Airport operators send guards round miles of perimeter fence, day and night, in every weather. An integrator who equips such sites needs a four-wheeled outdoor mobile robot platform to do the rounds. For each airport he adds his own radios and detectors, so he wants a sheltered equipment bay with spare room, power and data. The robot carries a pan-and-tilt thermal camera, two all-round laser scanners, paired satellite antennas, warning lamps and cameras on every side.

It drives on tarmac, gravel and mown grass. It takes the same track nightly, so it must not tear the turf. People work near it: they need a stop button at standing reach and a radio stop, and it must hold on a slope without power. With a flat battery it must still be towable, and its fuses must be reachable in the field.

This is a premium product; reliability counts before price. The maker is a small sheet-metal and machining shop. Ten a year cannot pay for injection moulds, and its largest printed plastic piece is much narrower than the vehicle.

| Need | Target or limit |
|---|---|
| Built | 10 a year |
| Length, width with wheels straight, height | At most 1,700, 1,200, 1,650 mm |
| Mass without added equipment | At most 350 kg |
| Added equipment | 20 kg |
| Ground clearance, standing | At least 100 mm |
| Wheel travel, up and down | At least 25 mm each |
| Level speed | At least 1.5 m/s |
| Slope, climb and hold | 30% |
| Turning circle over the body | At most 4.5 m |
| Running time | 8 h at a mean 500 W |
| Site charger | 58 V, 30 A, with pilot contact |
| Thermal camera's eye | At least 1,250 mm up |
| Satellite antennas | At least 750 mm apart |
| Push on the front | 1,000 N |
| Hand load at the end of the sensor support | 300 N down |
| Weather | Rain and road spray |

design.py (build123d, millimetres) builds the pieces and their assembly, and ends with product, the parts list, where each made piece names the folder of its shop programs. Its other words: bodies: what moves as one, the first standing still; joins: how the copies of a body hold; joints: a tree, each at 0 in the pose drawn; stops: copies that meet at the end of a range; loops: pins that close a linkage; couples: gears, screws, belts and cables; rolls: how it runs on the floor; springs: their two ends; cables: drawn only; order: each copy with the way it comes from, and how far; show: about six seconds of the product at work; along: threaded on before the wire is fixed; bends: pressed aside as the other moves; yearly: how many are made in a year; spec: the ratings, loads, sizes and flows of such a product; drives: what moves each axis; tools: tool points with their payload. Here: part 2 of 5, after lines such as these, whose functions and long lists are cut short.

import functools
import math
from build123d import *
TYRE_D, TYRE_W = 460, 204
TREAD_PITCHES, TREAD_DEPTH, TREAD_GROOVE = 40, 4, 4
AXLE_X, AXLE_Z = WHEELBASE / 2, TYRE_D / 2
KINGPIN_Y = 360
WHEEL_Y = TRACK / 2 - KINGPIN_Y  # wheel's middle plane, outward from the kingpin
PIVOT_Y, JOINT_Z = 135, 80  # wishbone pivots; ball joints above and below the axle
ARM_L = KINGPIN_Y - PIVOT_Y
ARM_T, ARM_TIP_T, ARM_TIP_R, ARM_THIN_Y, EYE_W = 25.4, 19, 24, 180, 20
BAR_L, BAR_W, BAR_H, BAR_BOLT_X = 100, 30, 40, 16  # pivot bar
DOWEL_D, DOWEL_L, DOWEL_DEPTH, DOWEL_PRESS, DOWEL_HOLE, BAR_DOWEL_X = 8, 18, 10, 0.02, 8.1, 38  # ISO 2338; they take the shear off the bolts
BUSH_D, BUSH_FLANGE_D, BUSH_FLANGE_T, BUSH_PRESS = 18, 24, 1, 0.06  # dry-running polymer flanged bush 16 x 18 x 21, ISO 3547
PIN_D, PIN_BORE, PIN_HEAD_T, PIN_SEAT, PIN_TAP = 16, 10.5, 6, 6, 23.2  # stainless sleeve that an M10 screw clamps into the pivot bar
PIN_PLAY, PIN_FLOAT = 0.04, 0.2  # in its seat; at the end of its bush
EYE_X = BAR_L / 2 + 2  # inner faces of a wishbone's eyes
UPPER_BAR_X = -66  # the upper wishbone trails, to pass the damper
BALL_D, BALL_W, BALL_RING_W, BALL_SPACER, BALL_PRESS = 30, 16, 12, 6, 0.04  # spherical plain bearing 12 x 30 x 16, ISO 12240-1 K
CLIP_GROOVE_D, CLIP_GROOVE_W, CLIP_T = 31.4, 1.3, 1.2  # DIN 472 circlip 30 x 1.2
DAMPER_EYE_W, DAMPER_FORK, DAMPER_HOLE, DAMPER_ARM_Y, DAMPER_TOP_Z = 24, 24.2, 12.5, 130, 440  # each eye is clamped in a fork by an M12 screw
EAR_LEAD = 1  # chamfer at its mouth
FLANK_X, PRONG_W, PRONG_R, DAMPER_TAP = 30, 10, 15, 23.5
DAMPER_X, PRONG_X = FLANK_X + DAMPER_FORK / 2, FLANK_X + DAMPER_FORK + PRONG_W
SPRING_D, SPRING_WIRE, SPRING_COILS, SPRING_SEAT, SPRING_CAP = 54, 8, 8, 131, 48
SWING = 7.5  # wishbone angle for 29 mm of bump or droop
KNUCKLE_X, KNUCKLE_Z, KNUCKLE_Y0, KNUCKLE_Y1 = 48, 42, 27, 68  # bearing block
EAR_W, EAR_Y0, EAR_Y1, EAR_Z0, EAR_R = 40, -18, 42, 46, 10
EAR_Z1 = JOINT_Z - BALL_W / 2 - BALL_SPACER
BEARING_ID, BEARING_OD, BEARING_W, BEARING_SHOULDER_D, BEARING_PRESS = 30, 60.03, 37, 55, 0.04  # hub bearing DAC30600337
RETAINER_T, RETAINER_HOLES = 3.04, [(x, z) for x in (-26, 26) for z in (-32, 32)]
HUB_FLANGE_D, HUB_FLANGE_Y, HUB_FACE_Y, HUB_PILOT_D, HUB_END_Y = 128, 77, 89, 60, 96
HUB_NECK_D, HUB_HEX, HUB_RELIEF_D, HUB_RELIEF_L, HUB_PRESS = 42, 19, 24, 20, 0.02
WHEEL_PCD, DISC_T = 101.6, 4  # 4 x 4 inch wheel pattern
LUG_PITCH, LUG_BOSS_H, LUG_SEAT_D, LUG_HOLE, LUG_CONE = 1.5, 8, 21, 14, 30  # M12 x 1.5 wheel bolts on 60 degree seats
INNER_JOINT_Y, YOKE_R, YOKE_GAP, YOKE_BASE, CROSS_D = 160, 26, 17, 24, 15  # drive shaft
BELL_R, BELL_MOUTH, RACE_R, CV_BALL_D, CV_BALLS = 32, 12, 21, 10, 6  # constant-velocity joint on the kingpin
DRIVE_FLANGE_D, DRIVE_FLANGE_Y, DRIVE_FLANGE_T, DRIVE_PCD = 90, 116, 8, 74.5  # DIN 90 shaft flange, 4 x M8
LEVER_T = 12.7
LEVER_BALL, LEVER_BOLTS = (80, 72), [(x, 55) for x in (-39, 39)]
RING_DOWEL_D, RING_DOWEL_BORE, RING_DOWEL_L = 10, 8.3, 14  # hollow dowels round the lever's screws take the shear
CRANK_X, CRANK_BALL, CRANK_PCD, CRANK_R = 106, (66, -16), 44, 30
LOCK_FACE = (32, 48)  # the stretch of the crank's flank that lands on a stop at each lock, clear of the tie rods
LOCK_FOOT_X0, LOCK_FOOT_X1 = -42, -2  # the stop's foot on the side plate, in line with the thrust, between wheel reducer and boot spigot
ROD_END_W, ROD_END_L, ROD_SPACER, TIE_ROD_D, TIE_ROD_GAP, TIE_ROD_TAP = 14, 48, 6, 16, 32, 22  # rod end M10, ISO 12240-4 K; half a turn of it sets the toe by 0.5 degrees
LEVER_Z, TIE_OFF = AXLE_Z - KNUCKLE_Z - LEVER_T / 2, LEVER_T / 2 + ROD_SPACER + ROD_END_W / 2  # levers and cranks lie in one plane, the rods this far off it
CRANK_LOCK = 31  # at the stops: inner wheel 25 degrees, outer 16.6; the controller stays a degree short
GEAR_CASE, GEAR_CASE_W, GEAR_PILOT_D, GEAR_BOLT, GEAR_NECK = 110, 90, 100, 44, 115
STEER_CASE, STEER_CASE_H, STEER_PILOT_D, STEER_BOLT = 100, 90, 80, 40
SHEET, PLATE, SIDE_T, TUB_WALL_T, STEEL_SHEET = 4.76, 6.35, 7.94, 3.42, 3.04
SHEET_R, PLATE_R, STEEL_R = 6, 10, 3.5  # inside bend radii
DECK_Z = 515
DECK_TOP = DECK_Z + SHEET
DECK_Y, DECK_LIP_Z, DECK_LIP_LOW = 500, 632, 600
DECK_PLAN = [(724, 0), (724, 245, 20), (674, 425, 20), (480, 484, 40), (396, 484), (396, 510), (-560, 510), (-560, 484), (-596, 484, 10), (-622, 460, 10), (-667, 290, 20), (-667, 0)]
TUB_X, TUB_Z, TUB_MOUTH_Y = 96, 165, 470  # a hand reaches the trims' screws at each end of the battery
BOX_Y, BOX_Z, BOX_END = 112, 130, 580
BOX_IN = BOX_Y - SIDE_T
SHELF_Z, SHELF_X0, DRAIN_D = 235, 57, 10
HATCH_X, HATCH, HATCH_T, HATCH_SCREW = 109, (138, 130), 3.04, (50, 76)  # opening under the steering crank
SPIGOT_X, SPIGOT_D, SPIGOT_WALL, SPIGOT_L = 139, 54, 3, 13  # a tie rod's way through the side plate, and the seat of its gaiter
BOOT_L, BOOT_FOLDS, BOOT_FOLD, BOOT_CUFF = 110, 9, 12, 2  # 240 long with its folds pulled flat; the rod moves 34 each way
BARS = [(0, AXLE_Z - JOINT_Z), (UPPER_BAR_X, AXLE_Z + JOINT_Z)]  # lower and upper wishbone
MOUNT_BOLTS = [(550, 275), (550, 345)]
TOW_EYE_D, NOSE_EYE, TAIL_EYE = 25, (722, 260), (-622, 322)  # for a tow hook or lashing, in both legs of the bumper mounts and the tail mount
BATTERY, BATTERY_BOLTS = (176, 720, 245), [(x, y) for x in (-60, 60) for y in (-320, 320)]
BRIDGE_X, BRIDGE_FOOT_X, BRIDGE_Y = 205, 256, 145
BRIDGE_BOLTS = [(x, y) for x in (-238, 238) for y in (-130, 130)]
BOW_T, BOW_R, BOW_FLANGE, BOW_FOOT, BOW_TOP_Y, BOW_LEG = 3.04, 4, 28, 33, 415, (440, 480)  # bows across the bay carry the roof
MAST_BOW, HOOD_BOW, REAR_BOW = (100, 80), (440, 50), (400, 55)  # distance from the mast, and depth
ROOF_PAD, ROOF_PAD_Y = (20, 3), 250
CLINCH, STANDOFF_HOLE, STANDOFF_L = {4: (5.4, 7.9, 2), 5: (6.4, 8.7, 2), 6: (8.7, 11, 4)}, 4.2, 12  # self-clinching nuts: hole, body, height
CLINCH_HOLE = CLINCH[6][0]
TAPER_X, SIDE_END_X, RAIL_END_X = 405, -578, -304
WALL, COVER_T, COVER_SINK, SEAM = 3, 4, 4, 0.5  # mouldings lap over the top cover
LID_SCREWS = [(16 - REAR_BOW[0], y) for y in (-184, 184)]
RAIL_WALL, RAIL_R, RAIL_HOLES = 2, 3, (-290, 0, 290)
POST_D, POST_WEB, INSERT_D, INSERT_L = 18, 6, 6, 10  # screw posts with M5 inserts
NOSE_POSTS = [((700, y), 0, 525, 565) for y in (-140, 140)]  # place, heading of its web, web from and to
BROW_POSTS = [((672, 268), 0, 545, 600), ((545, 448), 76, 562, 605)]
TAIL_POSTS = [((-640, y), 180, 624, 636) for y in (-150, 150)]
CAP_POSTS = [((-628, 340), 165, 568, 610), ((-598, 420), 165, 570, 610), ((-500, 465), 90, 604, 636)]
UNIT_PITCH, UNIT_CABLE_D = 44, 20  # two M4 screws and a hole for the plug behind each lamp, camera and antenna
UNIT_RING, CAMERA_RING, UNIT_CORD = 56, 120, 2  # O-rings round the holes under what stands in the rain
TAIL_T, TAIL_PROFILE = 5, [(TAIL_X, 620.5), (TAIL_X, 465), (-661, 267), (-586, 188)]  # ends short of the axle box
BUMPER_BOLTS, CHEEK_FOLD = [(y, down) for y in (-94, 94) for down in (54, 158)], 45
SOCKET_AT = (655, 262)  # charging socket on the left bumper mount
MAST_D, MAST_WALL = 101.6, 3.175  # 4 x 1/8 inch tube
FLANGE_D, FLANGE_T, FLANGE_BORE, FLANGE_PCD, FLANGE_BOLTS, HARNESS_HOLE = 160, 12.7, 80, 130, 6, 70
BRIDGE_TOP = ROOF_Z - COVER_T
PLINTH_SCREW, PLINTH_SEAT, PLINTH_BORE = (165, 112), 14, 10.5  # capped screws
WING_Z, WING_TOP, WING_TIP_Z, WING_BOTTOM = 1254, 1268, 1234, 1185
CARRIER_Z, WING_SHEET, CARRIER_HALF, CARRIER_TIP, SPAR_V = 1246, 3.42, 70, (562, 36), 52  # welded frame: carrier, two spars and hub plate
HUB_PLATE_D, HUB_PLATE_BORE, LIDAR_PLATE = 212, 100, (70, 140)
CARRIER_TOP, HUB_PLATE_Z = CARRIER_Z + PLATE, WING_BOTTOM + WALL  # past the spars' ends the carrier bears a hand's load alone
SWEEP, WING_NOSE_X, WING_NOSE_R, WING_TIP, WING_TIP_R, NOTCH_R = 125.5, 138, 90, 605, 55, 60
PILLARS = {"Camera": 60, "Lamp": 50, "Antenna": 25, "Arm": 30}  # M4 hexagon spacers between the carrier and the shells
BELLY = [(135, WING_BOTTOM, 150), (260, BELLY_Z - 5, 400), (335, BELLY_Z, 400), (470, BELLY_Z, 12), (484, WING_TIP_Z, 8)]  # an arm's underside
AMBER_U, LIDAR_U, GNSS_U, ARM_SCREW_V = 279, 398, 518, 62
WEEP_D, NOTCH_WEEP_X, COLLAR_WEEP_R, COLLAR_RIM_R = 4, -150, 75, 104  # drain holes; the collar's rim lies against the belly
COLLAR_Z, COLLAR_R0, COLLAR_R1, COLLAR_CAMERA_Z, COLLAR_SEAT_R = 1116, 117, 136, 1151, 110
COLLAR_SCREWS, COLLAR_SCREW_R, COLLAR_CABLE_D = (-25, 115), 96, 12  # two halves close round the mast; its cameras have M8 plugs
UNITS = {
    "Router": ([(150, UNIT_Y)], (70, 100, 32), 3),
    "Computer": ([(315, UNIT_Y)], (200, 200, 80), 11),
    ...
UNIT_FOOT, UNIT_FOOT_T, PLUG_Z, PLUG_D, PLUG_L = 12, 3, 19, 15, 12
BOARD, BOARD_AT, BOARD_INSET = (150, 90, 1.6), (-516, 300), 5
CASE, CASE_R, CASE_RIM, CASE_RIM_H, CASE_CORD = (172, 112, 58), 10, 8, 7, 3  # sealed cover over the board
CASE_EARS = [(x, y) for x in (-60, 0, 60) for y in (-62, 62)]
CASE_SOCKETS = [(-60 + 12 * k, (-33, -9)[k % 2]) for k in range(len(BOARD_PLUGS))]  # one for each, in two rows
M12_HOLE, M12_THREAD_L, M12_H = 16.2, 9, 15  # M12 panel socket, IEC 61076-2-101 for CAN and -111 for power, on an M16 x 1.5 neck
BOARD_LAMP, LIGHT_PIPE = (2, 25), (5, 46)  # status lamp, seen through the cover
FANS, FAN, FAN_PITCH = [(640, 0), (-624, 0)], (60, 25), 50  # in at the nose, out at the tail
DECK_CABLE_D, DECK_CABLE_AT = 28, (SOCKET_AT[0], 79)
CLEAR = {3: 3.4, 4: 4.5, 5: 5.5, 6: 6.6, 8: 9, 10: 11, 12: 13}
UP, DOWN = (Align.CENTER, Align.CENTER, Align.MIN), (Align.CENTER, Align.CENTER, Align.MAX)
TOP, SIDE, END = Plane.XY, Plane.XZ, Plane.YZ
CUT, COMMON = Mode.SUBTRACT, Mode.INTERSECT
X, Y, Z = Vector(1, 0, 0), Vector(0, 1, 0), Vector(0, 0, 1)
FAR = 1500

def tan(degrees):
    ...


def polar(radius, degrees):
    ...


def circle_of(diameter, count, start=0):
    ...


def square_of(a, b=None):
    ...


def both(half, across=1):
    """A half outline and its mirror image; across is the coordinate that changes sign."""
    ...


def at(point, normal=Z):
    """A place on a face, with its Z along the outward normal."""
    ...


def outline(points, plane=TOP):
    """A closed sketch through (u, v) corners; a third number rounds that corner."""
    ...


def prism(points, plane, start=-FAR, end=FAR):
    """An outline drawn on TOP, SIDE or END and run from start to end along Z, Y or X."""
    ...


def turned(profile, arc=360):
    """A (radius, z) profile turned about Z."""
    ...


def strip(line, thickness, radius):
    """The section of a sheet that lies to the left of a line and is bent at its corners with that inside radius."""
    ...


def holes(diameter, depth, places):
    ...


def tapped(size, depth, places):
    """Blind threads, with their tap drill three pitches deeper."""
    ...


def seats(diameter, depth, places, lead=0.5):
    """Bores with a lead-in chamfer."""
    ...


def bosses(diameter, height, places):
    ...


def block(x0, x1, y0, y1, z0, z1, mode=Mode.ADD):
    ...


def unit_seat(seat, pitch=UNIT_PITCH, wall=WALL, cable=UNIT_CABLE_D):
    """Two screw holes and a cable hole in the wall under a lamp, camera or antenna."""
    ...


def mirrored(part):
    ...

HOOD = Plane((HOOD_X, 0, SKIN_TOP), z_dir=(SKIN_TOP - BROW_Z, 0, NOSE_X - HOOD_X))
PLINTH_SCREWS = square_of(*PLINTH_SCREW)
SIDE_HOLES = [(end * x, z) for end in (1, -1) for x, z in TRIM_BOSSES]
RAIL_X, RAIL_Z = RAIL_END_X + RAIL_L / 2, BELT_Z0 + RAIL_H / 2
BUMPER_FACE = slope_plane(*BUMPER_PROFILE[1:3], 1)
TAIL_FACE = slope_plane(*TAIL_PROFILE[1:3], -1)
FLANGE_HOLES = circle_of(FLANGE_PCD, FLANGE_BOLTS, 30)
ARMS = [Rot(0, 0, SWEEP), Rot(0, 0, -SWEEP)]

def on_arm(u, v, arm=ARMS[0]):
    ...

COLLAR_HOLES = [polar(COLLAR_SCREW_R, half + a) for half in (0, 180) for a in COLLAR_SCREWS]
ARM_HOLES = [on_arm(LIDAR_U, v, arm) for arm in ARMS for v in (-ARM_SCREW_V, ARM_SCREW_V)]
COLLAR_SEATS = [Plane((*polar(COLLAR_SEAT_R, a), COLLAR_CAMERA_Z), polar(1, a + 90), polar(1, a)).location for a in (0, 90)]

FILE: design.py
def make_collar_half():
    """Half of the bowl under the wing, with pockets for two of the four surround cameras."""
    def bowl(inset):
        return turned([(0, COLLAR_Z + inset), (COLLAR_R0 - inset, COLLAR_Z + inset, 16 - inset), (COLLAR_R1 - inset, WING_BOTTOM), (0, WING_BOTTOM)])
    places = [polar(COLLAR_SCREW_R, a) for a in COLLAR_SCREWS]
    with BuildPart() as inside:
        bosses(48, 40, [seat * Pos(0, 0, -WALL) for seat in COLLAR_SEATS])
        bosses(15, WING_BOTTOM - COLLAR_Z, [(*p, COLLAR_Z) for p in places])
        add(make_ring(2 * COLLAR_RIM_R, 2 * COLLAR_R1, WALL).moved(Pos(0, 0, WING_BOTTOM - WALL)))
        add(bowl(WALL / 2), mode=COMMON)
    with BuildPart() as part:
        add(bowl(0))
        add(bowl(WALL), mode=CUT)
        add(inside.part)
        split(bisect_by=Plane(polar(SEAM / 2, 45), z_dir=polar(1, 45)))
        holes(MAST_D + 1, WALL, [(0, 0, COLLAR_Z + WALL)])
        holes(WEEP_D, WALL, [(*polar(COLLAR_WEEP_R, a), COLLAR_Z + WALL) for a in (0, 90)])
        holes(42, 40, [seat * Pos(0, 0, 40) for seat in COLLAR_SEATS])
        for seat in COLLAR_SEATS:
            unit_seat(seat, UNIT_PITCH / 2, cable=COLLAR_CABLE_D)
        holes(9.5, 80, [(*p, WING_BOTTOM - WALL) for p in places])
        holes(CLEAR[4], WALL, [(*p, WING_BOTTOM) for p in places])
    return part.part


PILLAR_PLACES = {
    "Camera": circle_of(2 * UNIT_PITCH, 4),
    "Lamp": [on_arm(AMBER_U, side * UNIT_PITCH / 2, arm) for arm in ARMS for side in (-1, 1)],
    "Antenna": [on_arm(GNSS_U, side * UNIT_PITCH / 2, arm) for arm in ARMS for side in (-1, 1)],
    "Arm": ARM_HOLES,
}
STANDING = ("Camera", "Lamp", "Antenna")
PILLAR_FEET = [at((*p, 0), -Z) for name in STANDING for p in PILLAR_PLACES[name]]


def kink(v):
    """Where the lines that run v off the middle of both arms meet; negative v is toward the nose."""
    return -v / math.sin(math.radians(SWEEP)), 0


def make_wing_carrier():
    """Top plate of the frame inside the wing; camera, lamps and antennas stand on it and the lidars hang from it"""
    (tip, half), taper = CARRIER_TIP, BELLY[3][0]
    arm = [(*on_arm(taper, -CARRIER_HALF), 60), (*on_arm(tip, -half), 15), (*on_arm(tip, half), 15), (*on_arm(taper, CARRIER_HALF), 60)]
    with BuildPart() as part:
        add(prism([(*kink(-CARRIER_HALF), 60), *arm, (*kink(CARRIER_HALF), 30), *[(x, -y, r) for x, y, r in reversed(arm)]], TOP, 0, PLATE))
        holes(HARNESS_HOLE, PLATE, [(0, 0, PLATE)])
        holes(CLINCH[4][0], PLATE, [(*p, PLATE) for p in ARM_HOLES])
        holes(CLEAR[4], PLATE, PILLAR_FEET)
        for arm in ARMS:
            with BuildSketch(Plane(arm)), Locations((LIDAR_U, 0)):
                SlotOverall(110, 50)
            extrude(amount=PLATE, mode=CUT)
    return part.part


def wing_spar(v):
    """A web under both arms, v off their middles, bent once behind or before the mast"""
    root, shallow, end = HUB_PLATE_Z + SHEET, CARRIER_Z - PILLARS["Arm"] + SEAM, BELLY[3][0] + 8
    x, y = on_arm(end, v)
    profile = [(-FAR, root), (BELLY[0][0], root), (300, shallow), (end - 14, shallow), (end, CARRIER_Z - 5), (end, CARRIER_Z), (-FAR, CARRIER_Z)]
    with BuildPart() as part:
        add(prism(strip([(x, math.copysign(y, -v)), kink(v), (x, math.copysign(y, v))], WING_SHEET, SHEET_R), TOP, root, CARRIER_Z))
        for turn in (SWEEP, -SWEEP):
            add(prism(profile, SIDE).rotate(Axis.Z, turn), mode=COMMON)
    return part.part


def make_front_spar():
    return wing_spar(-SPAR_V)


def make_rear_spar():
    return wing_spar(SPAR_V)


def make_hub_plate():
    """Foot of the wing's frame, screwed to the mast"""
    with BuildPart() as part:
        Cylinder(HUB_PLATE_D / 2, SHEET, align=UP)
        holes(HUB_PLATE_BORE, SHEET, [(0, 0, SHEET)])
        holes(CLINCH_HOLE, SHEET, [(*p, SHEET) for p in FLANGE_HOLES])
        holes(4, SHEET, [(*p, SHEET) for p in COLLAR_HOLES])
    return part.part


def make_lidar_plate():
    """Inside the belly: it ties a lidar to two pillars of the frame"""
    with BuildPart() as part:
        with BuildSketch():
            RectangleRounded(*LIDAR_PLATE, 12)
        extrude(amount=WING_SHEET)
        unit_seat(Pos(0, 0, WING_SHEET), wall=WING_SHEET)
        holes(CLEAR[4], WING_SHEET, [(0, v, WING_SHEET) for v in (-ARM_SCREW_V, ARM_SCREW_V)])
    return part.part


# ======== Chassis: welded aluminium sheet ========


def either_side(places):
    return [(x, side * y) for x, y in places for side in (1, -1)]


POST_HOLES = [p[0] for p in NOSE_POSTS + TAIL_POSTS] + either_side([p[0] for p in BROW_POSTS + CAP_POSTS])
BOARD_HOLES = square_of(BOARD[0] / 2 - BOARD_INSET, BOARD[1] / 2 - BOARD_INSET)
UNIT_PLACES = {name: [Pos(x, y + math.copysign(size[1] / 2, y), DECK_TOP) * Rot(0, 0, 180 * (y > 0)) for x, y in spots] for name, (spots, size, _) in UNITS.items()}
BOARD_PLACE = Pos(*BOARD_AT, DECK_Z + STANDOFF_L)


def feet(size):
    """Screw holes in the two feet of a box: one each, or two each in a deep box."""
    reach = size[0] / 2 + UNIT_FOOT / 2 + 0.5
    return square_of(reach, size[1] / 2 - 15) if size[1] >= 140 else [(-reach, 0), (reach, 0)]


UNIT_FEET = [place * Pos(*p) for name, places in UNIT_PLACES.items() for place in places for p in feet(UNITS[name][1])]
CASE_PLACE = Pos(*BOARD_AT, DECK_TOP)
CASE_FEET = [CASE_PLACE * Pos(*p) for p in CASE_EARS]
FAN_FEET = [Pos(x + u, y + v, DECK_TOP) for x, y in FANS for u, v in square_of(FAN_PITCH / 2)[::3]]
LIP_HOLES = [(x, z) for x, z in SIDE_HOLES if z > DECK_Z] + [(RAIL_X + x, RAIL_Z) for x in RAIL_HOLES]
TUB_HOLES = [(x, z) for x, z in SIDE_HOLES if z < DECK_Z]
TUB_IN = TUB_X - TUB_WALL_T
BOX_L = BOX_END - AXLE_X
HATCH_TAPS = [at((HATCH_X + x, y, BOX_Z), -Z) for x, y in square_of(*HATCH_SCREW)]
BOW_BOLT = (BOW_FOOT - 12, sum(BOW_LEG) / 2)
BOW_BOLTS = either_side([(end * (bow[0] + BOW_BOLT[0]), BOW_BOLT[1]) for bow, end in ((MAST_BOW, 1), (MAST_BOW, -1), (HOOD_BOW, 1), (REAR_BOW, -1))])


def cross_holes(diameter, spots, y, depth):
    holes(diameter, depth, [at((x, side * y, z), Y * side) for x, z in spots for side in (1, -1)])


def make_deck():
    """Roof of the wheel wells and floor of the electronics bay, with a lip along each side."""
    with BuildPart() as part:
        add(prism(strip([(-DECK_Y, DECK_LIP_Z), (-DECK_Y, DECK_Z), (DECK_Y, DECK_Z), (DECK_Y, DECK_LIP_Z)], SHEET, SHEET_R), END))
        add(prism(both(DECK_PLAN), TOP), mode=COMMON)
        block(-FAR, RAIL_END_X + 20, -FAR, FAR, DECK_LIP_LOW, FAR, CUT)
        with BuildSketch(TOP.offset(DECK_Z)):
            RectangleRounded(BATTERY[0] + 6, 2 * TUB_MOUTH_Y, 8)
            with Locations((-338, 0), (338, 0)):
                RectangleRounded(452, 180, 15)
            with Locations(*FANS):
                Circle(FAN[0] / 2 - 3)
            with Locations(DECK_CABLE_AT):
                Circle(DECK_CABLE_D / 2)
        extrude(amount=SHEET, mode=CUT)
        holes(CLEAR[5] + 0.5, SHEET, [(*p, DECK_TOP) for p in POST_HOLES])
        holes(CLINCH_HOLE, SHEET, [(*p, DECK_TOP) for p in BRIDGE_BOLTS + BOW_BOLTS])
        holes(STANDOFF_HOLE, SHEET, [(BOARD_AT[0] + x, BOARD_AT[1] + y, DECK_TOP) for x, y in BOARD_HOLES])
        holes(4, SHEET, UNIT_FEET + FAN_FEET + CASE_FEET)
        cross_holes(CLEAR[5] + 0.5, LIP_HOLES, DECK_Y, SHEET)
    return part.part


def make_tub_floor():
    with BuildPart() as part:
        add(prism(strip([(-DECK_Y, DECK_Z), (-DECK_Y, TUB_Z), (DECK_Y, TUB_Z), (DECK_Y, DECK_Z)], SHEET, SHEET_R), END, -TUB_IN, TUB_IN))
        holes(CLEAR[8], SHEET, [(*p, TUB_Z + SHEET) for p in BATTERY_BOLTS])
        holes(DRAIN_D, SHEET, [(0, side * 440, TUB_Z + SHEET) for side in (1, -1)])
        cross_holes(CLEAR[5] + 0.5, TUB_HOLES, DECK_Y, SHEET)
    return part.part


def make_tub_wall():
    """Closes the battery tub and the inner end of an axle box."""
    half = [(DECK_Y, DECK_Z), (DECK_Y, TUB_Z, SHEET_R + SHEET), (BOX_Y + 45, TUB_Z, 20), (BOX_Y + 10, BOX_Z - 8, 8)]
    with BuildPart() as part:
        add(prism(both(half, 0), END, TUB_IN, TUB_X))
    return part.part


def make_axle_floor():
    """Floor and end wall of an axle box; X from the axle."""
    with BuildPart() as part:
        add(prism(strip([(TUB_X - AXLE_X, BOX_Z), (BOX_L, BOX_Z), (BOX_L, DECK_Z)], SHEET, SHEET_R), SIDE, -BOX_IN, BOX_IN))
        with BuildSketch(TOP.offset(BOX_Z)), Locations((HATCH_X, 0)):
            RectangleRounded(*HATCH, 12)
        extrude(amount=SHEET, mode=CUT)
        holes(4, SHEET, HATCH_TAPS)
    return part.part


def make_axle_hatch():
    with BuildPart() as part:
        with BuildSketch():
            RectangleRounded(HATCH[0] + 10, 2 * HATCH_SCREW[1] + 22, 12)
            with Locations(*square_of(*HATCH_SCREW)):
                Circle(CLEAR[4] / 2, mode=CUT)
            Circle(DRAIN_D / 2, mode=CUT)
        extrude(amount=HATCH_T)
    return part.part


GEAR_BOLTS = square_of(GEAR_BOLT)
BAR_BOLTS, BAR_DOWELS = ([(x + u, z) for x, z in BARS for u in (-reach, reach)] for reach in (BAR_BOLT_X, BAR_DOWEL_X))


def axle_side(rod_z):
    """Side plate of an axle box: carries a wheel drive inside and the suspension outside."""
    with BuildPart() as part:
        with BuildSketch(SIDE.offset(-SIDE_T / 2)):
            add(outline([(TUB_X - AXLE_X, BOX_Z), (BOX_L, BOX_Z, SHEET_R + SHEET), (BOX_L, DECK_Z), (TUB_X - AXLE_X, DECK_Z)]))
            with Locations((0, AXLE_Z)):
                Circle(GEAR_PILOT_D / 2 + 0.2, mode=CUT)
                with Locations(*GEAR_BOLTS):
                    Circle(CLEAR[8] / 2, mode=CUT)
            with Locations(*BAR_BOLTS):
                Circle(CLEAR[10] / 2, mode=CUT)
            with Locations(*BAR_DOWELS):
                Circle(DOWEL_HOLE / 2, mode=CUT)
            with Locations(*[(x - AXLE_X, z) for x, z in MOUNT_BOLTS]):
                Circle(CLEAR[8] / 2, mode=CUT)
            with Locations((SPIGOT_X, rod_z)):
                Circle(SPIGOT_D / 2 + 0.15, mode=CUT)
        extrude(amount=SIDE_T)
    return part.part


def make_axle_side():
    return axle_side(LEVER_Z + TIE_OFF)


def make_low_axle_side():
    """For the tie rod that runs under the crank."""
    return axle_side(LEVER_Z - TIE_OFF)


def make_boot_spigot():
    """Z outward from the side plate's outer face; welded from inside."""
    with BuildPart() as part:
        with BuildSketch(TOP.offset(-SIDE_T)):
            Circle(SPIGOT_D / 2)
            Circle(SPIGOT_D / 2 - SPIGOT_WALL, mode=CUT)
        extrude(amount=SIDE_T + SPIGOT_L)
    return part.part


def make_lock_stop():
    """Strut on the inside of a side plate; origin on the crank's axis. The flank of the crank's arm lands flat on its tip."""
    near, far = (tuple(Vector(x, CRANK_R).rotate(Axis.Z, CRANK_LOCK))[:2] for x in LOCK_FACE)
    with BuildPart() as part:
        add(prism([near, far, (LOCK_FOOT_X1, BOX_IN), (LOCK_FOOT_X0, BOX_IN)], TOP, -SIDE_T / 2, SIDE_T / 2))
    return part.part


def make_damper_ear():
    """One of two cheeks round a damper's upper eye, welded to the side plate and the deck; origin on the eye's axis."""
    plate, deck = BOX_Y - PIVOT_Y, DECK_Z - DAMPER_TOP_Z
    with BuildPart() as part:
        add(prism([(plate, -2 * PRONG_R), (PRONG_R, -PRONG_R + 2, PRONG_R), (PRONG_R, deck), (plate, deck)], END, -SIDE_T / 2, SIDE_T / 2))
        for side in (1, -1):  # lead-in for the eye and its shim
            add(prism([(side * SIDE_T / 2, PRONG_R - EAR_LEAD), (side * SIDE_T / 2, PRONG_R), (side * (SIDE_T / 2 - EAR_LEAD), PRONG_R)], TOP), mode=CUT)
        holes(DAMPER_HOLE, SIDE_T, [at((SIDE_T / 2, 0, 0), X)])
    return part.part


def make_steering_shelf():
    with BuildPart() as part:
        block(SHELF_X0, BOX_L - SHEET, -BOX_IN, BOX_IN, 0, PLATE)
        holes(STEER_PILOT_D + 0.4, PLATE, [(CRANK_X, 0, PLATE)])
        holes(CLEAR[8], PLATE, [(CRANK_X + x, y, PLATE) for x, y in square_of(STEER_BOLT)])
    return part.part


def make_mast_bridge():
    """Hat section over the battery; the cables pass through its legs."""
    foot = DECK_TOP + PLATE
    with BuildPart() as part:
        add(prism(strip([(BRIDGE_FOOT_X, foot), (BRIDGE_X, foot), (BRIDGE_X, BRIDGE_TOP), (-BRIDGE_X, BRIDGE_TOP), (-BRIDGE_X, foot), (-BRIDGE_FOOT_X, foot)], PLATE, PLATE_R), SIDE, -BRIDGE_Y, BRIDGE_Y))
        add(prism([(*p, 25) for p in both([(85, foot + 45), (85, BRIDGE_TOP - 55)], 0)], END), mode=CUT)
        holes(HARNESS_HOLE, PLATE, [(0, 0, BRIDGE_TOP)])
        holes(CLINCH_HOLE, PLATE, [(*p, BRIDGE_TOP) for p in FLANGE_HOLES])
        holes(5, PLATE, [(*p, BRIDGE_TOP) for p in PLINTH_SCREWS])
        holes(CLEAR[6], PLATE, [(*p, foot) for p in BRIDGE_BOLTS])
    return part.part


def bow(x, depth, top, slope=0):
    """A Z-section arch across the bay: its web x from the mast, its flange toward the mast under the roof, a foot at each end."""
    foot, (inner, outer) = DECK_TOP + BOW_T, BOW_LEG
    section = [(x - BOW_FLANGE, top + BOW_FLANGE * slope), (x + BOW_T, top - BOW_T * slope), (x + BOW_T, foot), (x + BOW_FOOT, foot)]
    arch = [(BOW_TOP_Y, FAR), (BOW_TOP_Y, top - 12), (outer, top - 56, 20), (outer, DECK_TOP), (inner, DECK_TOP), (inner, top - depth, 40)]
    add(prism(strip(section[::-1], BOW_T, BOW_R), SIDE))
    add(prism(both(arch, 0), END), mode=COMMON)
    holes(CLEAR[6], BOW_T, [(x + BOW_BOLT[0], side * BOW_BOLT[1], foot) for side in (1, -1)])


def make_mast_bow():
    """Welded under the bridge, one on each side of the mast; it stiffens the mast's foot."""
    with BuildPart() as part:
        bow(*MAST_BOW, BRIDGE_TOP - PLATE)
    return part.part


def make_hood_bow():
    under, slope = HOOD.offset(-COVER_SINK - COVER_T).origin, HOOD.z_dir.X / HOOD.z_dir.Z
    with BuildPart() as part:
        bow(*HOOD_BOW, under.Z - (HOOD_BOW[0] - under.X) * slope, slope)
    return part.part


def make_rear_bow():
    """Drawn with X toward the tail; the roof hatch is screwed to it."""
    with BuildPart() as part:
        bow(*REAR_BOW, BRIDGE_TOP)
        holes(CLINCH[5][0], BOW_T, [(-x, y, BRIDGE_TOP) for x, y in LID_SCREWS])
    return part.part


def mount(face, skin_t, top, bottom, legs, web_to=None):
    """A channel whose web lies behind a sloping face and whose legs straddle an axle box; with web_to, its left leg only."""
    y = BOX_Y + STEEL_SHEET
    far_side = [(web_to, -skin_t)] if web_to else [(-y, -skin_t), (-y, -320)]
    corner = lambda down, back: (lambda p: (p.X, p.Z))(face.from_local_coords((0, -down, -back)))
    section = strip([(y, -320), (y, -skin_t), *far_side], STEEL_SHEET, STEEL_R)
    extrude(outline(section, Plane(face.origin, face.x_dir, -face.y_dir)), 400, dir=-face.y_dir, both=True)
    add(prism([corner(top, 0), (*corner(top, 25), 10), *legs, (*corner(bottom, 25), 10), corner(bottom, 0)], SIDE), mode=COMMON)


SOCKET_SEAT = Plane((SOCKET_AT[0], BOX_Y + STEEL_SHEET, SOCKET_AT[1]), X, Y).location
BUMPER_SEATS = [BUMPER_FACE.location * Pos(y, -down) for y, down in BUMPER_BOLTS]
MOUNT_X = MOUNT_BOLTS[0][0] - 18


def bumper_mount():
    mount(BUMPER_FACE, STEEL_SHEET, 42, 174, [(MOUNT_X, 368, 10), (MOUNT_X, 245, 10), (BOX_END, 245, 10), (BOX_END + 10, 185, 10)], 76)
    cross_holes(CLEAR[8], MOUNT_BOLTS, BOX_Y + STEEL_SHEET, STEEL_SHEET)
    cross_holes(TOW_EYE_D, [NOSE_EYE], BOX_Y + STEEL_SHEET, STEEL_SHEET)
    holes(CLINCH_HOLE, 2 * STEEL_SHEET, BUMPER_SEATS)


def make_left_bumper_mount():
    with BuildPart() as part:
        bumper_mount()
        unit_seat(SOCKET_SEAT, wall=STEEL_SHEET, cable=DECK_CABLE_D)
    return part.part


def make_right_bumper_mount():
    with BuildPart() as part:
        bumper_mount()
    return mirrored(part.part)


def make_tail_mount():
    with BuildPart() as part:
        mount(TAIL_FACE, TAIL_T, 40, 170, [(-MOUNT_X, 400, 10), (-MOUNT_X, 250, 10)])
        cross_holes(CLEAR[8], [(-x, z) for x, z in MOUNT_BOLTS], BOX_Y + STEEL_SHEET, STEEL_SHEET)
        cross_holes(TOW_EYE_D, [TAIL_EYE], BOX_Y + STEEL_SHEET, STEEL_SHEET)
    return part.part


# ======== Suspension, hubs and steering ========

EYE_R = ARM_T / 2
BAR_TOP = BOX_Y + BAR_H - PIVOT_Y
BAR_ENDS = [at((end * BAR_L / 2, 0, 0), X * end) for end in (1, -1)]
BAR_HOLES = [at((x, BAR_TOP, 0), Y) for x in (-BAR_BOLT_X, BAR_BOLT_X)]
DOWEL_SEATS, DOWEL_DRILL = [at((x, BAR_TOP - BAR_H, 0), -Y) for x in (-BAR_DOWEL_X, BAR_DOWEL_X)], 7.7
FLANKS = [at((end * FLANK_X, DAMPER_ARM_Y, 0), X * end) for end in (1, -1)]
PRONGS = [flank * Pos(0, 0, PRONG_X - FLANK_X) for flank in FLANKS]
BALL_SEAT, BALL_SHOULDER_D = at((0, ARM_L, -ARM_TIP_T / 2), -Z), 25
CLIP_SEAT = Pos(0, ARM_L, -BALL_RING_W / 2)
TIP_END = ARM_L + ARM_TIP_R
FORK_ROOT, PRONG_END = DAMPER_ARM_Y - 26, DAMPER_ARM_Y + PRONG_R
LOWER_PLAN = both([
    (EYE_X, -EYE_R, 2), (EYE_X + EYE_W, -EYE_R, 2), (EYE_X + EYE_W, 25, 30), (PRONG_X, FORK_ROOT - 10, 60), (PRONG_X, PRONG_END, 3), (PRONG_X - PRONG_W, PRONG_END, 3),
    (PRONG_X - PRONG_W, FORK_ROOT, 10), (FLANK_X, FORK_ROOT, 10), (FLANK_X, 165, 40), (ARM_TIP_R - 1, TIP_END, 22),
], 0) + both([(-EYE_X, 24, 12), (-16, 98, 12)], 0)
UPPER_PLAN = [
    (UPPER_BAR_X + EYE_X, -EYE_R, 2), (UPPER_BAR_X + EYE_X + EYE_W, -EYE_R, 2), (UPPER_BAR_X + EYE_X + EYE_W, 140, 60), (ARM_TIP_R + 6, TIP_END, 23), (-15, TIP_END, 23),
    (UPPER_BAR_X - EYE_X - EYE_W, 25, 30), (UPPER_BAR_X - EYE_X - EYE_W, -EYE_R, 2), (UPPER_BAR_X - EYE_X, -EYE_R, 2), (UPPER_BAR_X - EYE_X, 20, 12), (-44, 154, 12), (UPPER_BAR_X + EYE_X, 154, 12),
]


def eyes(middle):
    return [at((middle + end * (EYE_X + EYE_W), 0, 0), X * end) for end in (1, -1)]


def make_pivot_bar():
    """Origin on the pivot axis; Y away from the side plate."""
    with BuildPart() as part:
        block(-BAR_L / 2, BAR_L / 2, BAR_TOP - BAR_H, BAR_TOP, -BAR_W / 2, BAR_W / 2)
        tapped(10, PIN_TAP, BAR_ENDS)
        seats(PIN_D, PIN_SEAT, BAR_ENDS)
        holes(CLEAR[10], BAR_H, BAR_HOLES)
        holes(DOWEL_DRILL, DOWEL_DEPTH + 2, DOWEL_SEATS)
        seats(DOWEL_D - DOWEL_PRESS, DOWEL_DEPTH + 1, DOWEL_SEATS)
    return part.part


def wishbone(plan, middle):
    """Origin on the pivot axis, Y toward the wheel."""
    add(prism(plan, TOP, -ARM_T / 2, ARM_T / 2))
    block(-FAR, FAR, ARM_THIN_Y, FAR, ARM_TIP_T / 2, ARM_T, CUT)
    block(-FAR, FAR, ARM_THIN_Y, FAR, -ARM_T, -ARM_TIP_T / 2, CUT)
    seats(BALL_D - BALL_PRESS, (ARM_TIP_T + BALL_RING_W) / 2, [BALL_SEAT])
    holes(BALL_SHOULDER_D, ARM_TIP_T, [BALL_SEAT])
    holes(CLIP_GROOVE_D, CLIP_GROOVE_W, [CLIP_SEAT])
    seats(BUSH_D, EYE_W, eyes(middle))


def make_lower_wishbone():
    with BuildPart() as part:
        wishbone(LOWER_PLAN, 0)
        tapped(12, DAMPER_TAP, FLANKS)  # a fork for the damper on either side of the robot
        holes(DAMPER_HOLE, PRONG_W, PRONGS)
    return part.part


def make_upper_wishbone():
    with BuildPart() as part:
        wishbone(UPPER_PLAN, UPPER_BAR_X)
    return part.part


PIN_OUT = EYE_X + EYE_W + BUSH_FLANGE_T + PIN_FLOAT - BAR_L / 2  # from the bar's end to the sleeve's head
PIN_R, PIN_L = (PIN_D - PIN_PLAY) / 2, PIN_HEAD_T + PIN_OUT + PIN_SEAT
PIN_PROFILE = [(BUSH_FLANGE_D / 2, 0), (BUSH_FLANGE_D / 2, PIN_HEAD_T), (PIN_R, PIN_HEAD_T), (PIN_R, PIN_L - 0.3), (PIN_R - 0.3, PIN_L)]


def make_pivot_sleeve():
    """Z from the face under the screw's head toward the bar."""
    with BuildPart() as part:
        add(turned([(PIN_BORE / 2, 0), *PIN_PROFILE, (PIN_BORE / 2, PIN_L)]))
    return part.part


SPACERS = {"Joint spacer": (20, 15.5, 12.2, BALL_SPACER), "Rod end spacer": (17, 13.5, 10.2, ROD_SPACER)}  # foot, top, bore, height


def spacer(foot, top, bore, high):
    with BuildPart() as part:
        add(turned([(bore / 2, 0), (foot / 2, 0), (foot / 2, high / 3), (top / 2, high), (bore / 2, high)]))
    return part.part


def make_joint_spacer():
    return spacer(*SPACERS["Joint spacer"])


def make_rod_end_spacer():
    return spacer(*SPACERS["Rod end spacer"])

KNUCKLE_FRONT = both([(EAR_W / 2, EAR_Z1, 3), (EAR_W / 2, KNUCKLE_Z, EAR_R), (KNUCKLE_X, KNUCKLE_Z, 3), (KNUCKLE_X, -KNUCKLE_Z, 3), (EAR_W / 2, -KNUCKLE_Z, EAR_R), (EAR_W / 2, -EAR_Z1, 3)], 0)
KNUCKLE_FACE = at((0, KNUCKLE_Y1, 0), Y)
RETAINER_SEATS = [at((x, KNUCKLE_Y1, z), Y) for x, z in RETAINER_HOLES]
LEVER_SEATS = [at((x, y, -KNUCKLE_Z), -Z) for x, y in LEVER_BOLTS]
EAR_SEATS = [at((0, 0, way * EAR_Z1), Z * way) for way in (1, -1)]
RETAINER_TAP, LEVER_TAP, LEVER_HOLE = 11, 23, RING_DOWEL_D + 0.03
RING_DOWEL_SEAT, RING_DOWEL_DRILL = RING_DOWEL_L / 2 + 0.5, RING_DOWEL_D - 0.3


def make_knuckle():
    """Origin where the kingpin axis crosses the axle, Y toward the wheel."""
    side = both([(KNUCKLE_Y1, KNUCKLE_Z), (EAR_Y1, KNUCKLE_Z), (EAR_Y1, EAR_Z1), (EAR_Y0, EAR_Z1), (EAR_Y0, EAR_Z0), (KNUCKLE_Y0, EAR_Z0)])
    with BuildPart() as part:
        add(prism(KNUCKLE_FRONT, SIDE))
        add(prism(side, END), mode=COMMON)
        seats(BEARING_OD - BEARING_PRESS, BEARING_W, [KNUCKLE_FACE], 1)
        holes(BEARING_SHOULDER_D, KNUCKLE_Y1 - KNUCKLE_Y0, [KNUCKLE_FACE])
        tapped(5, RETAINER_TAP, RETAINER_SEATS)
        tapped(8, LEVER_TAP, LEVER_SEATS)
        holes(RING_DOWEL_DRILL, RING_DOWEL_SEAT + 1, LEVER_SEATS)
        seats(RING_DOWEL_D - DOWEL_PRESS, RING_DOWEL_SEAT, LEVER_SEATS)
        holes(12, EAR_Z1 - EAR_Z0, EAR_SEATS)
    return part.part


def make_bearing_retainer():
    with BuildPart() as part:
        with BuildSketch():
            RectangleRounded(72, 82, 8)
            Circle(BEARING_SHOULDER_D / 2, mode=CUT)
            with Locations(*RETAINER_HOLES):
                Circle(CLEAR[5] / 2, mode=CUT)
        extrude(amount=RETAINER_T)
    return part.part


HUB_Y0 = KNUCKLE_Y1 - BEARING_W + 0.5  # short of the inner ring's end, so that the axle nut clamps the ring
HUB_SEAT_R = (BEARING_ID + HUB_PRESS) / 2
HUB_INNER = [(HUB_SEAT_R - 1, HUB_Y0), (HUB_SEAT_R, HUB_Y0 + 1), (HUB_SEAT_R, KNUCKLE_Y1), (HUB_NECK_D / 2, KNUCKLE_Y1), (HUB_NECK_D / 2, HUB_FLANGE_Y - 3), (HUB_NECK_D / 2 + 3, HUB_FLANGE_Y), (HUB_FLANGE_D / 2, HUB_FLANGE_Y)]
HUB_OUTER = [(HUB_FLANGE_D / 2, HUB_FACE_Y), (HUB_PILOT_D / 2, HUB_FACE_Y), (HUB_PILOT_D / 2, HUB_END_Y - 1), (HUB_PILOT_D / 2 - 1, HUB_END_Y)]
WHEEL_HOLES = circle_of(WHEEL_PCD, 4, 45)


def make_wheel_hub():
    """Z along the axle from the kingpin; driven by the hexagon of the stub axle."""
    with BuildPart() as part:
        add(turned([(0, HUB_Y0), *HUB_INNER, *HUB_OUTER, (0, HUB_END_Y)]))
        with BuildSketch():
            RegularPolygon(HUB_HEX / 2, 6, major_radius=False)
        extrude(amount=HUB_END_Y, mode=CUT)
        holes(HUB_RELIEF_D, HUB_RELIEF_L, [(0, 0, HUB_END_Y)])
        holes(12, HUB_FACE_Y - HUB_FLANGE_Y, [(*p, HUB_FACE_Y) for p in WHEEL_HOLES])
    return part.part


def make_steering_lever():
    (x, y), bolt_y = LEVER_BALL, LEVER_BOLTS[0][1]
    with BuildPart() as part:
        add(prism([(-53, bolt_y - 12, 8), (62, bolt_y - 12, 40), (x + 14, y - 10, 14), (x + 14, y + 14, 14), (x - 10, y + 14, 14), (54, bolt_y + 13, 10), (-53, bolt_y + 13, 8)], TOP, -LEVER_T / 2, LEVER_T / 2))
        holes(LEVER_HOLE, LEVER_T, [(*p, LEVER_T / 2) for p in LEVER_BOLTS])
        holes(10, LEVER_T, [(x, y, LEVER_T / 2)])
    return part.part


CRANK_HOLES, CRANK_DOWEL, CRANK_PILOT_D = circle_of(CRANK_PCD, 4, 45), (CRANK_PCD / 2, 0), 20


def make_steering_crank():
    with BuildPart() as part:
        add(prism(both([(CRANK_BALL[0] + 14, CRANK_R, 14), (-CRANK_R, CRANK_R, 20)]), TOP, 0, LEVER_T))
        holes(CRANK_PILOT_D + 0.3, LEVER_T, [(0, 0, LEVER_T)])
        holes(CLEAR[8], LEVER_T, [(*p, LEVER_T) for p in CRANK_HOLES])
        holes(DOWEL_HOLE, LEVER_T, [(*CRANK_DOWEL, LEVER_T)])
        holes(10, LEVER_T, [(*p, LEVER_T) for p in either_side([CRANK_BALL])])
    return part.part


TIE_L = math.hypot(CRANK_X + CRANK_BALL[0] - LEVER_BALL[0], KINGPIN_Y + LEVER_BALL[1] - CRANK_BALL[1])
TIE_ROD_L = TIE_L - 2 * TIE_ROD_GAP
TIE_ROD_ENDS = [at((0, 0, TIE_ROD_L)), at((0, 0, 0), -Z)]


def make_tie_rod():
    with BuildPart() as part:
        Cylinder(TIE_ROD_D / 2, TIE_ROD_L, align=UP)
        tapped(10, TIE_ROD_TAP, TIE_ROD_ENDS)
    return part.part


def make_vehicle_board():
    """Microcontroller, CAN link, and the switches for lamps and fans."""
    with BuildPart() as part:
        Box(*BOARD, align=UP)
        holes(3.2, BOARD[2], [(*p, BOARD[2]) for p in BOARD_HOLES])
    return part.part


def case_outline(inset):
    with BuildSketch() as sketch:
        RectangleRounded(CASE[0] - 2 * inset, CASE[1] - 2 * inset, CASE_R - inset)
    return sketch.sketch


CASE_GROOVE = (1.3 * CASE_CORD, 0.77 * CASE_CORD)  # wide, deep


def make_board_cover():
    """Closes the vehicle board against the deck on an O-ring; the leads plug into sockets in its top."""
    with BuildPart() as part:
        with BuildSketch():
            add(case_outline(0))
            with Locations(*CASE_EARS):
                RectangleRounded(16, 16, 4)
                Circle(CLEAR[4] / 2, mode=CUT)
        extrude(amount=CASE_RIM_H)
        with BuildSketch():
            add(case_outline(CASE_RIM - WALL))
        extrude(amount=CASE[2])
        with BuildSketch():
            add(case_outline(CASE_RIM))
        extrude(amount=CASE[2] - WALL, mode=CUT)
        with BuildSketch():
            add(case_outline((CASE_RIM - CASE_GROOVE[0]) / 2))
            add(case_outline((CASE_RIM + CASE_GROOVE[0]) / 2), mode=CUT)
        extrude(amount=CASE_GROOVE[1], mode=CUT)
        holes(M12_HOLE, WALL, [(*p, CASE[2]) for p in CASE_SOCKETS])
        holes(LIGHT_PIPE[0] + 0.2, WALL, [(*BOARD_LAMP, CASE[2])])
    return part.part


# ======== Bought parts ========

CAP_HEADS = {3: (5.5, 2.5), 4: (7, 3), 5: (8.5, 4), 6: (10, 5), 8: (13, 6), 10: (16, 8), 12: (18, 10)}  # ISO 4762: head, key
BUTTON_HEADS = {4: (7.6, 2.2, 2.5), 5: (9.5, 2.75, 3), 6: (10.5, 3.3, 4), 8: (14, 4.4, 5)}  # ISO 7380: head, height, key
PAN_HEADS = {4.8: (9.1, 3.9)}
NUTS = {8: (13, 6.8, 9.2), 10: (16, 8.4, 11.4), 12: (18, 10.8, 14.4), 16: (24, 14.8, 19.6)}  # ISO 7040: flats, hexagon, whole


def hexagon(flats, z0, z1, mode=Mode.ADD):
    with BuildSketch(TOP.offset(z0)) as sketch:
        RegularPolygon(flats / 2, 6, major_radius=False)
    extrude(sketch.sketch, z1 - z0, mode=mode)


def make_screw(standard):
    kind, size = standard.split()
    d, length = (float(v) for v in size.strip("M").split("x"))
    with BuildPart() as part:
        Cylinder(d / 2, length, align=DOWN)
        if kind == "ISO4762":
            head, key = CAP_HEADS[d]
            Cylinder(head / 2, d, align=UP)
            hexagon(key, 0.45 * d, d, CUT)
        elif kind == "ISO7380":
            head, high, key = BUTTON_HEADS[d]
            add(turned([(0, 0), (head / 2, 0), (head / 2, high / 4), (0.7 * key, high), (0, high)]))
            hexagon(key, high / 3, high, CUT)
        else:
            head, high = PAN_HEADS[d]
            add(turned([(0, 0), (head / 2, 0), (head / 2, high / 2), (head / 3, high), (0, high)]))
    return part.part


def make_lock_nut(d):
    flats, body, whole = NUTS[d]
    with BuildPart() as part:
        hexagon(flats, 0, body)
        Cylinder(0.46 * flats, whole, align=UP)
        holes(d, whole, [(0, 0, whole)])
    return part.part


def make_thin_nut(d, flats, high):
    with BuildPart() as part:
        hexagon(flats, 0, high)
        holes(d, high, [(0, 0, high)])
    return part.part


def make_ring(bore, outside, high):
    return turned([(bore / 2, 0), (outside / 2, 0), (outside / 2, high), (bore / 2, high)])


PILLAR_STUD, PILLAR_TAP = 10, 10


def make_pillar(length):
    with BuildPart() as part:
        hexagon(7, 0, length)
        Cylinder(2, length + PILLAR_STUD, align=UP)
        holes(4, PILLAR_TAP, [at((0, 0, 0), -Z)])
    return part.part


def make_grommet(hole, wall, bore):
    """Z from the wall's outer face."""
    r = hole / 2
    return turned([(bore / 2, 2), (r + 2, 2), (r + 2, 0), (r, 0), (r, -wall), (min(1.1 * r, r + 2), -wall), (r - 1, -wall - 2), (bore / 2, -wall - 2)])


def make_tie_rod_boot(rod):
    """Convoluted gaiter, Z outward from the axle box."""
    heading, steps = way(rod, X), 2 * BOOT_FOLDS
    neck = Plane(rod.position + heading * ((SPIGOT_L + BOOT_L - rod.position.Z) / heading.Z), z_dir=heading)

    def folds(inset):
        sections = []
        for k in range(steps + 1):
            t = k / steps
            with BuildSketch(TOP.offset(SPIGOT_L + t * BOOT_L)) as section, Locations((t * neck.origin.X, 0)):
                Circle((SPIGOT_D / 2 + BOOT_CUFF) * (1 - t) + (TIE_ROD_D / 2 + 4.5) * t + BOOT_FOLD * (k % 2) - inset)
            sections.append(section.sketch)
        return sections

    with BuildPart() as part:
        loft(folds(0), ruled=True)
        loft(folds(3), ruled=True, mode=CUT)
        with Locations((0, 0, 1)):
            add(make_ring(SPIGOT_D - 0.4, SPIGOT_D + 2 * BOOT_CUFF, SPIGOT_L - 1))
        with Locations(neck.offset(-3)):
            add(make_ring(TIE_ROD_D - 0.4, TIE_ROD_D + 6, 15))
    return part.part


def make_hose_clip():
    bore, wide = SPIGOT_D + 2 * BOOT_CUFF - 0.4, 9
    with BuildPart() as part:
        add(make_ring(bore, bore + 1.4, wide))
        block(bore / 2 + 0.3, bore / 2 + 9, -8, 8, 0, wide)
        bosses(7, 5, [at((bore / 2 + 5, 8, wide / 2), Y)])
    return part.part


def make_pivot_bush():
    r, end = (BUSH_D + BUSH_PRESS) / 2, BUSH_FLANGE_T + EYE_W
    return turned([(PIN_D / 2 + 0.03, 0), (BUSH_FLANGE_D / 2, 0), (BUSH_FLANGE_D / 2, BUSH_FLANGE_T), (r, BUSH_FLANGE_T), (r, end - 0.5), (r - 0.3, end), (PIN_D / 2 + 0.03, end)])


LUG_NECK, LUG_L = (LUG_SEAT_D - 12) / 2 / tan(LUG_CONE), LUG_BOSS_H + HUB_FACE_Y - HUB_FLANGE_Y


def make_wheel_bolt():
    """Origin level with the rim of its seat."""
    with BuildPart() as part:
        add(turned([(0, -LUG_L), (6, -LUG_L), (6, -LUG_NECK), (LUG_SEAT_D / 2 + tan(LUG_CONE), 1), (LUG_SEAT_D / 2 + tan(LUG_CONE), 2), (0, 2)]))
        hexagon(17, 2, 13)
    return part.part


def make_o_ring(bore):
    with BuildPart() as part:
        Torus((bore + UNIT_CORD) / 2, UNIT_CORD / 2)
    return part.part


def ring_groove(bore):
    """In a unit's foot; it squeezes the cord by a quarter."""
    add(make_ring(bore - 0.3 * UNIT_CORD, bore + 2.3 * UNIT_CORD, 0.75 * UNIT_CORD), mode=CUT)


def make_cover_ring():
    with BuildPart() as part:
        path = case_outline(CASE_RIM / 2).wire()
        with BuildSketch(Plane(path @ 0, z_dir=path % 0)):
            Circle(CASE_CORD / 2)
        sweep(path=path)
    return part.part


def make_dowel():
    with BuildPart() as part:
        Cylinder(DOWEL_D / 2, DOWEL_L, align=UP)
        chamfer(part.edges().filter_by(GeomType.CIRCLE), 0.8)
    return part.part


def make_circlip():
    """Its flat face on Z = 0."""
    with BuildPart() as part:
        with BuildSketch():
            Circle(CLIP_GROOVE_D / 2)
            with Locations((0.7, 0)):
                Circle(CLIP_GROOVE_D / 2 - 2.4, mode=CUT)
            with Locations(*circle_of(CLIP_GROOVE_D - 5.2, 18)[1::16]):
                Circle(2.4)
                Circle(1, mode=CUT)
            Rectangle(CLIP_GROOVE_D, 5, align=(Align.MIN, Align.CENTER), mode=CUT)
        extrude(amount=-CLIP_T)
    return part.part


def make_plinth_cap():
    return turned([(0, 0), (PLINTH_BORE / 2 + 0.1, 0), (PLINTH_BORE / 2 + 0.1, -5), (4.5, -6), (3.5, -6), (3.5, -1.5), (0, -1.5)])


def make_light_pipe():
    radius, length = LIGHT_PIPE[0] / 2, LIGHT_PIPE[1]
    return turned([(0, -length), (radius, -length), (radius, 0), (radius + 1.5, 0), (radius + 1.5, 1.5, 1), (0, 1.5)])


def make_clinch_nut(d=6):
    hole, body, high = CLINCH[d]
    return turned([(d / 2, -0.9), (hole / 2, -0.9), (hole / 2, 0), (body / 2, 0), (body / 2, high), (d / 2, high)])


def make_insert():
    return turned([(2.5, 0), (INSERT_D / 2, 0), (INSERT_D / 2, -INSERT_L), (2.5, -INSERT_L)])


def make_roof_pad():
    return turned([(0, 0), (ROOF_PAD[0] / 2, 0), (ROOF_PAD[0] / 2, -ROOF_PAD[1]), (0, -ROOF_PAD[1])])


def make_board_socket():
    """Its flange seals on the cover."""
    with BuildPart() as part:
        Cylinder(8, M12_THREAD_L, align=DOWN)
        hexagon(18, 0, 3)
        Cylinder(PLUG_D / 2, M12_H, align=UP)
    return part.part


def make_ball(bore, ball, wide):
    with BuildPart() as part:
        Sphere(ball / 2)
        Box(ball, ball, wide, mode=COMMON)
        Cylinder(bore / 2, wide, mode=CUT)
    return part.part


JOINT_BALL, ROD_END_BALL = (12, 22.2, BALL_W), (10, 19, ROD_END_W)


def make_joint_ring():
    with BuildPart() as part:
        Cylinder(BALL_D / 2, BALL_RING_W)
        Sphere(JOINT_BALL[1] / 2 + 0.03, mode=CUT)
    return part.part


def make_rod_end():
    with BuildPart() as part:
        Cylinder(14, 10.5)
        bosses(10, ROD_END_L - 12, [at((12, 0, 0), X)])
        Sphere(ROD_END_BALL[1] / 2 + 0.03, mode=CUT)
    return part.part


def make_bearing_ring(outer):
    """One ring of the double-row hub bearing, the balls drawn with the inner."""
    gap, w = 0.05 * outer, BEARING_W
    parting = [(21 + gap, w), (21 + gap, w - 5 + gap), (26 + gap, w - 5 + gap), (26 + gap, 5 - gap), (21 + gap, 5 - gap), (21 + gap, 0)]
    edge = (BEARING_OD if outer else BEARING_ID) / 2
    return turned([(edge, 0), (edge, w), *parting])


RIM_LINE = [(169, 97), (166, 89), (153, 89), (153, 74), (147, 70), (146, 56), (139, 51), (138, 38), (129, 32), (129, 4), (141, -6), (141, -56), (153, -68), (153, -89), (166, -89), (169, -97)]
DISC_LINE = [(HUB_PILOT_D / 2 + 0.1, 0), (70, 0), (74, 6), (81, 6), (85, 3), (118, 8), (127, 16)]
RIM_T, RIM_VENTS, RIM_VENT = 2.5, 10, [(74, 0, 7), (115, -22, 9), (115, 22, 9)]  # vents are rounded triangles that point to the hub


def make_rim():
    """12 x 7 steel wheel; Z outward from its middle plane."""
    face = HUB_FACE_Y - WHEEL_Y
    with BuildPart() as part:
        add(turned(strip(RIM_LINE[::-1], RIM_T, 1.5)))
        add(turned(strip([(r, face + z) for r, z in DISC_LINE], DISC_T, 1.5)))
        with PolarLocations(0, RIM_VENTS):
            add(prism(RIM_VENT, TOP, face - 5, face + 25), mode=CUT)
        with Locations(*[(*p, face + LUG_BOSS_H) for p in WHEEL_HOLES]):
            Cone(LUG_SEAT_D / 2 + 5, LUG_SEAT_D / 2 + 1.5, LUG_BOSS_H - DISC_T, align=DOWN)
            Cone(LUG_HOLE / 2, LUG_SEAT_D / 2, (LUG_SEAT_D - LUG_HOLE) / 2 / tan(LUG_CONE), align=DOWN, mode=CUT)
            Cylinder(LUG_HOLE / 2, LUG_BOSS_H, align=DOWN, mode=CUT)
    return part.part


def carcass(inset):
    r, w = TYRE_D / 2 - inset, TYRE_W / 2 - inset
    return turned(both([(r, 45), (r - 5, w - 10, 26 - inset), (188, w + 1, 45 - inset), (170.5, 95 - inset), (168, 88.9 - inset), (153.1, 88.9 - inset)]))


TREAD_WAVE = [(22, 12), (52, -6), (76, -3), (106, 16)]  # across the tread, along it
TREAD_LINES = (-36, -12, 12, 36)


def make_tyre():
    """215/35-12 turf tyre with wavy cross grooves; Z is its axis."""
    wave = sorted(both(TREAD_WAVE, 0) + [(0, 0)])
    with BuildPart() as groove:
        add(prism([(s, z) for z, s in wave] + [(s + TREAD_GROOVE, z) for z, s in wave[::-1]], END, 198, TYRE_D))
        add(turned(both([(TYRE_D / 2 - TREAD_DEPTH, 52), (TYRE_D / 2 - 7, 76), (202, 106), (0, 106)])), mode=CUT)
    with BuildPart() as part:
        add(carcass(0))
        add(turned(both([(TYRE_D / 2 - 14, 78, 25), (180, 90, 20), (150, 74)])), mode=CUT)
        with Locations(*[(0, 0, z - 0.8) for z in TREAD_LINES]):
            add(make_ring(TYRE_D - 3, TYRE_D + 2, 1.6), mode=CUT)
        with PolarLocations(0, TREAD_PITCHES):
            add(groove.part, mode=CUT)
    return part.part


def damper_length(angle):
    y, z = polar(DAMPER_ARM_Y, angle)
    return math.hypot(y, DAMPER_TOP_Z - (AXLE_Z - JOINT_Z) - z)


DAMPER_L = damper_length(0)
BUMP, DROOP = DAMPER_L - damper_length(SWING), damper_length(-SWING) - DAMPER_L
PISTON_Z, PISTON_H = 150, 12


def damper_eye(z):
    with Locations((0, 0, z)):
        Cylinder(14, DAMPER_EYE_W, rotation=(0, 90, 0))
        Cylinder(6.05, DAMPER_EYE_W, rotation=(0, 90, 0), mode=CUT)


def make_damper_body():
    """Z from the lower eye toward the upper; the piston's room ends at the bump and rebound stops."""
    floor, roof = PISTON_Z - BUMP, PISTON_Z + PISTON_H + DROOP
    with BuildPart() as part:
        add(turned([(0, 10), (8, 10), (8, 28), (18, 36), (18, SPRING_SEAT - 8), (29, SPRING_SEAT - 8), (29, SPRING_SEAT), (18, SPRING_SEAT), (18, 215), (6.05, 215), (6.05, roof), (14.05, roof), (14.05, floor), (0, floor)]))
        damper_eye(0)
    return part.part


def make_damper_rod():
    cap = DAMPER_L - SPRING_CAP
    with BuildPart() as part:
        add(turned([(0, PISTON_Z), (14, PISTON_Z), (14, PISTON_Z + PISTON_H), (6, PISTON_Z + PISTON_H), (6, cap - 5), (18, cap - 5), (18, cap), (29, cap), (29, cap + 5), (8, cap + 14), (8, DAMPER_L - 10), (0, DAMPER_L - 10)]))
        damper_eye(DAMPER_L)
    return part.part


SPRING_L = DAMPER_L - SPRING_CAP - SPRING_SEAT


def make_coil_spring():
    """Both ends ground flat."""
    with BuildPart() as part:
        with BuildLine() as path:
            Helix(SPRING_L / SPRING_COILS, SPRING_L, (SPRING_D - SPRING_WIRE) / 2)
        with BuildSketch(Plane(path.line @ 0, z_dir=path.line % 0)):
            Circle(SPRING_WIRE / 2)
        sweep(is_frenet=True)
        block(-SPRING_D, SPRING_D, -SPRING_D, SPRING_D, 0, SPRING_L, COMMON)
    return part.part


SHAFT_L = KINGPIN_Y - INNER_JOINT_Y
DRIVE_HOLES = circle_of(DRIVE_PCD, 4, 45)


def fork(way, across):
    """Two ears of a universal joint about the origin, rooted toward way along Z, their pin along X or Y."""
    with BuildPart() as part:
        add(prism(both([(12, way * (YOKE_BASE + 2)), (12, -way * 12, 11.5)], 0), END, -YOKE_R, YOKE_R))
        block(-YOKE_GAP, YOKE_GAP, -FAR, FAR, -FAR, FAR, CUT)
        Cylinder(YOKE_R - 0.5, 80, mode=COMMON)
        Cylinder(CROSS_D / 2 + 0.03, 80, rotation=(0, 90, 0), mode=CUT)
    return part.part.rotate(Axis.Z, 90 * (across == "Y"))


def make_shaft_flange():
    face = DRIVE_FLANGE_Y - INNER_JOINT_Y
    with BuildPart() as part:
        add(turned([(0, face), (DRIVE_FLANGE_D / 2, face), (DRIVE_FLANGE_D / 2, face + DRIVE_FLANGE_T), (YOKE_R, face + DRIVE_FLANGE_T), (YOKE_R, -YOKE_BASE), (0, -YOKE_BASE)]))
        add(fork(-1, "Y"))
        bosses(47, 2, [(0, 0, face - 2)])
        holes(8.2, DRIVE_FLANGE_T, [(*p, face + DRIVE_FLANGE_T) for p in DRIVE_HOLES])
    return part.part


def make_shaft_cross():
    with BuildPart() as part:
        Box(22, 22, 17)
        for turn in ((90, 0, 0), (0, 90, 0)):
            Cylinder(CROSS_D / 2, 2 * YOKE_R - 3, rotation=turn)
            Cylinder(CROSS_D / 2 + 1, 2 * YOKE_GAP - 0.1, rotation=turn)
    return part.part


SLIP, SLIP_END = 4, 120  # the splined slip joint's travel each way, and the end of its sleeve


def make_shaft_sleeve():
    with BuildPart() as part:
        add(turned([(0, YOKE_BASE), (YOKE_R, YOKE_BASE), (YOKE_R, YOKE_BASE + 4), (15, YOKE_BASE + 14), (15, SLIP_END), (0, SLIP_END)]))
        add(fork(1, "X"))
        hexagon(20.1, 60 - SLIP, 100 + SLIP, CUT)
        holes(18.1, 30, [(0, 0, SLIP_END)])
    return part.part


def make_shaft_spline():
    """The shaft from the slip joint to the race of the outer joint; the balls are drawn fast on the race, without their cage"""
    with BuildPart() as part:
        Sphere(RACE_R)
        with PolarLocations(RACE_R, CV_BALLS):
            Sphere(CV_BALL_D / 2)
        Cylinder(9, SHAFT_L - 100, align=DOWN)
        hexagon(20, 60 - SHAFT_L, 100 - SHAFT_L)
    return part.part
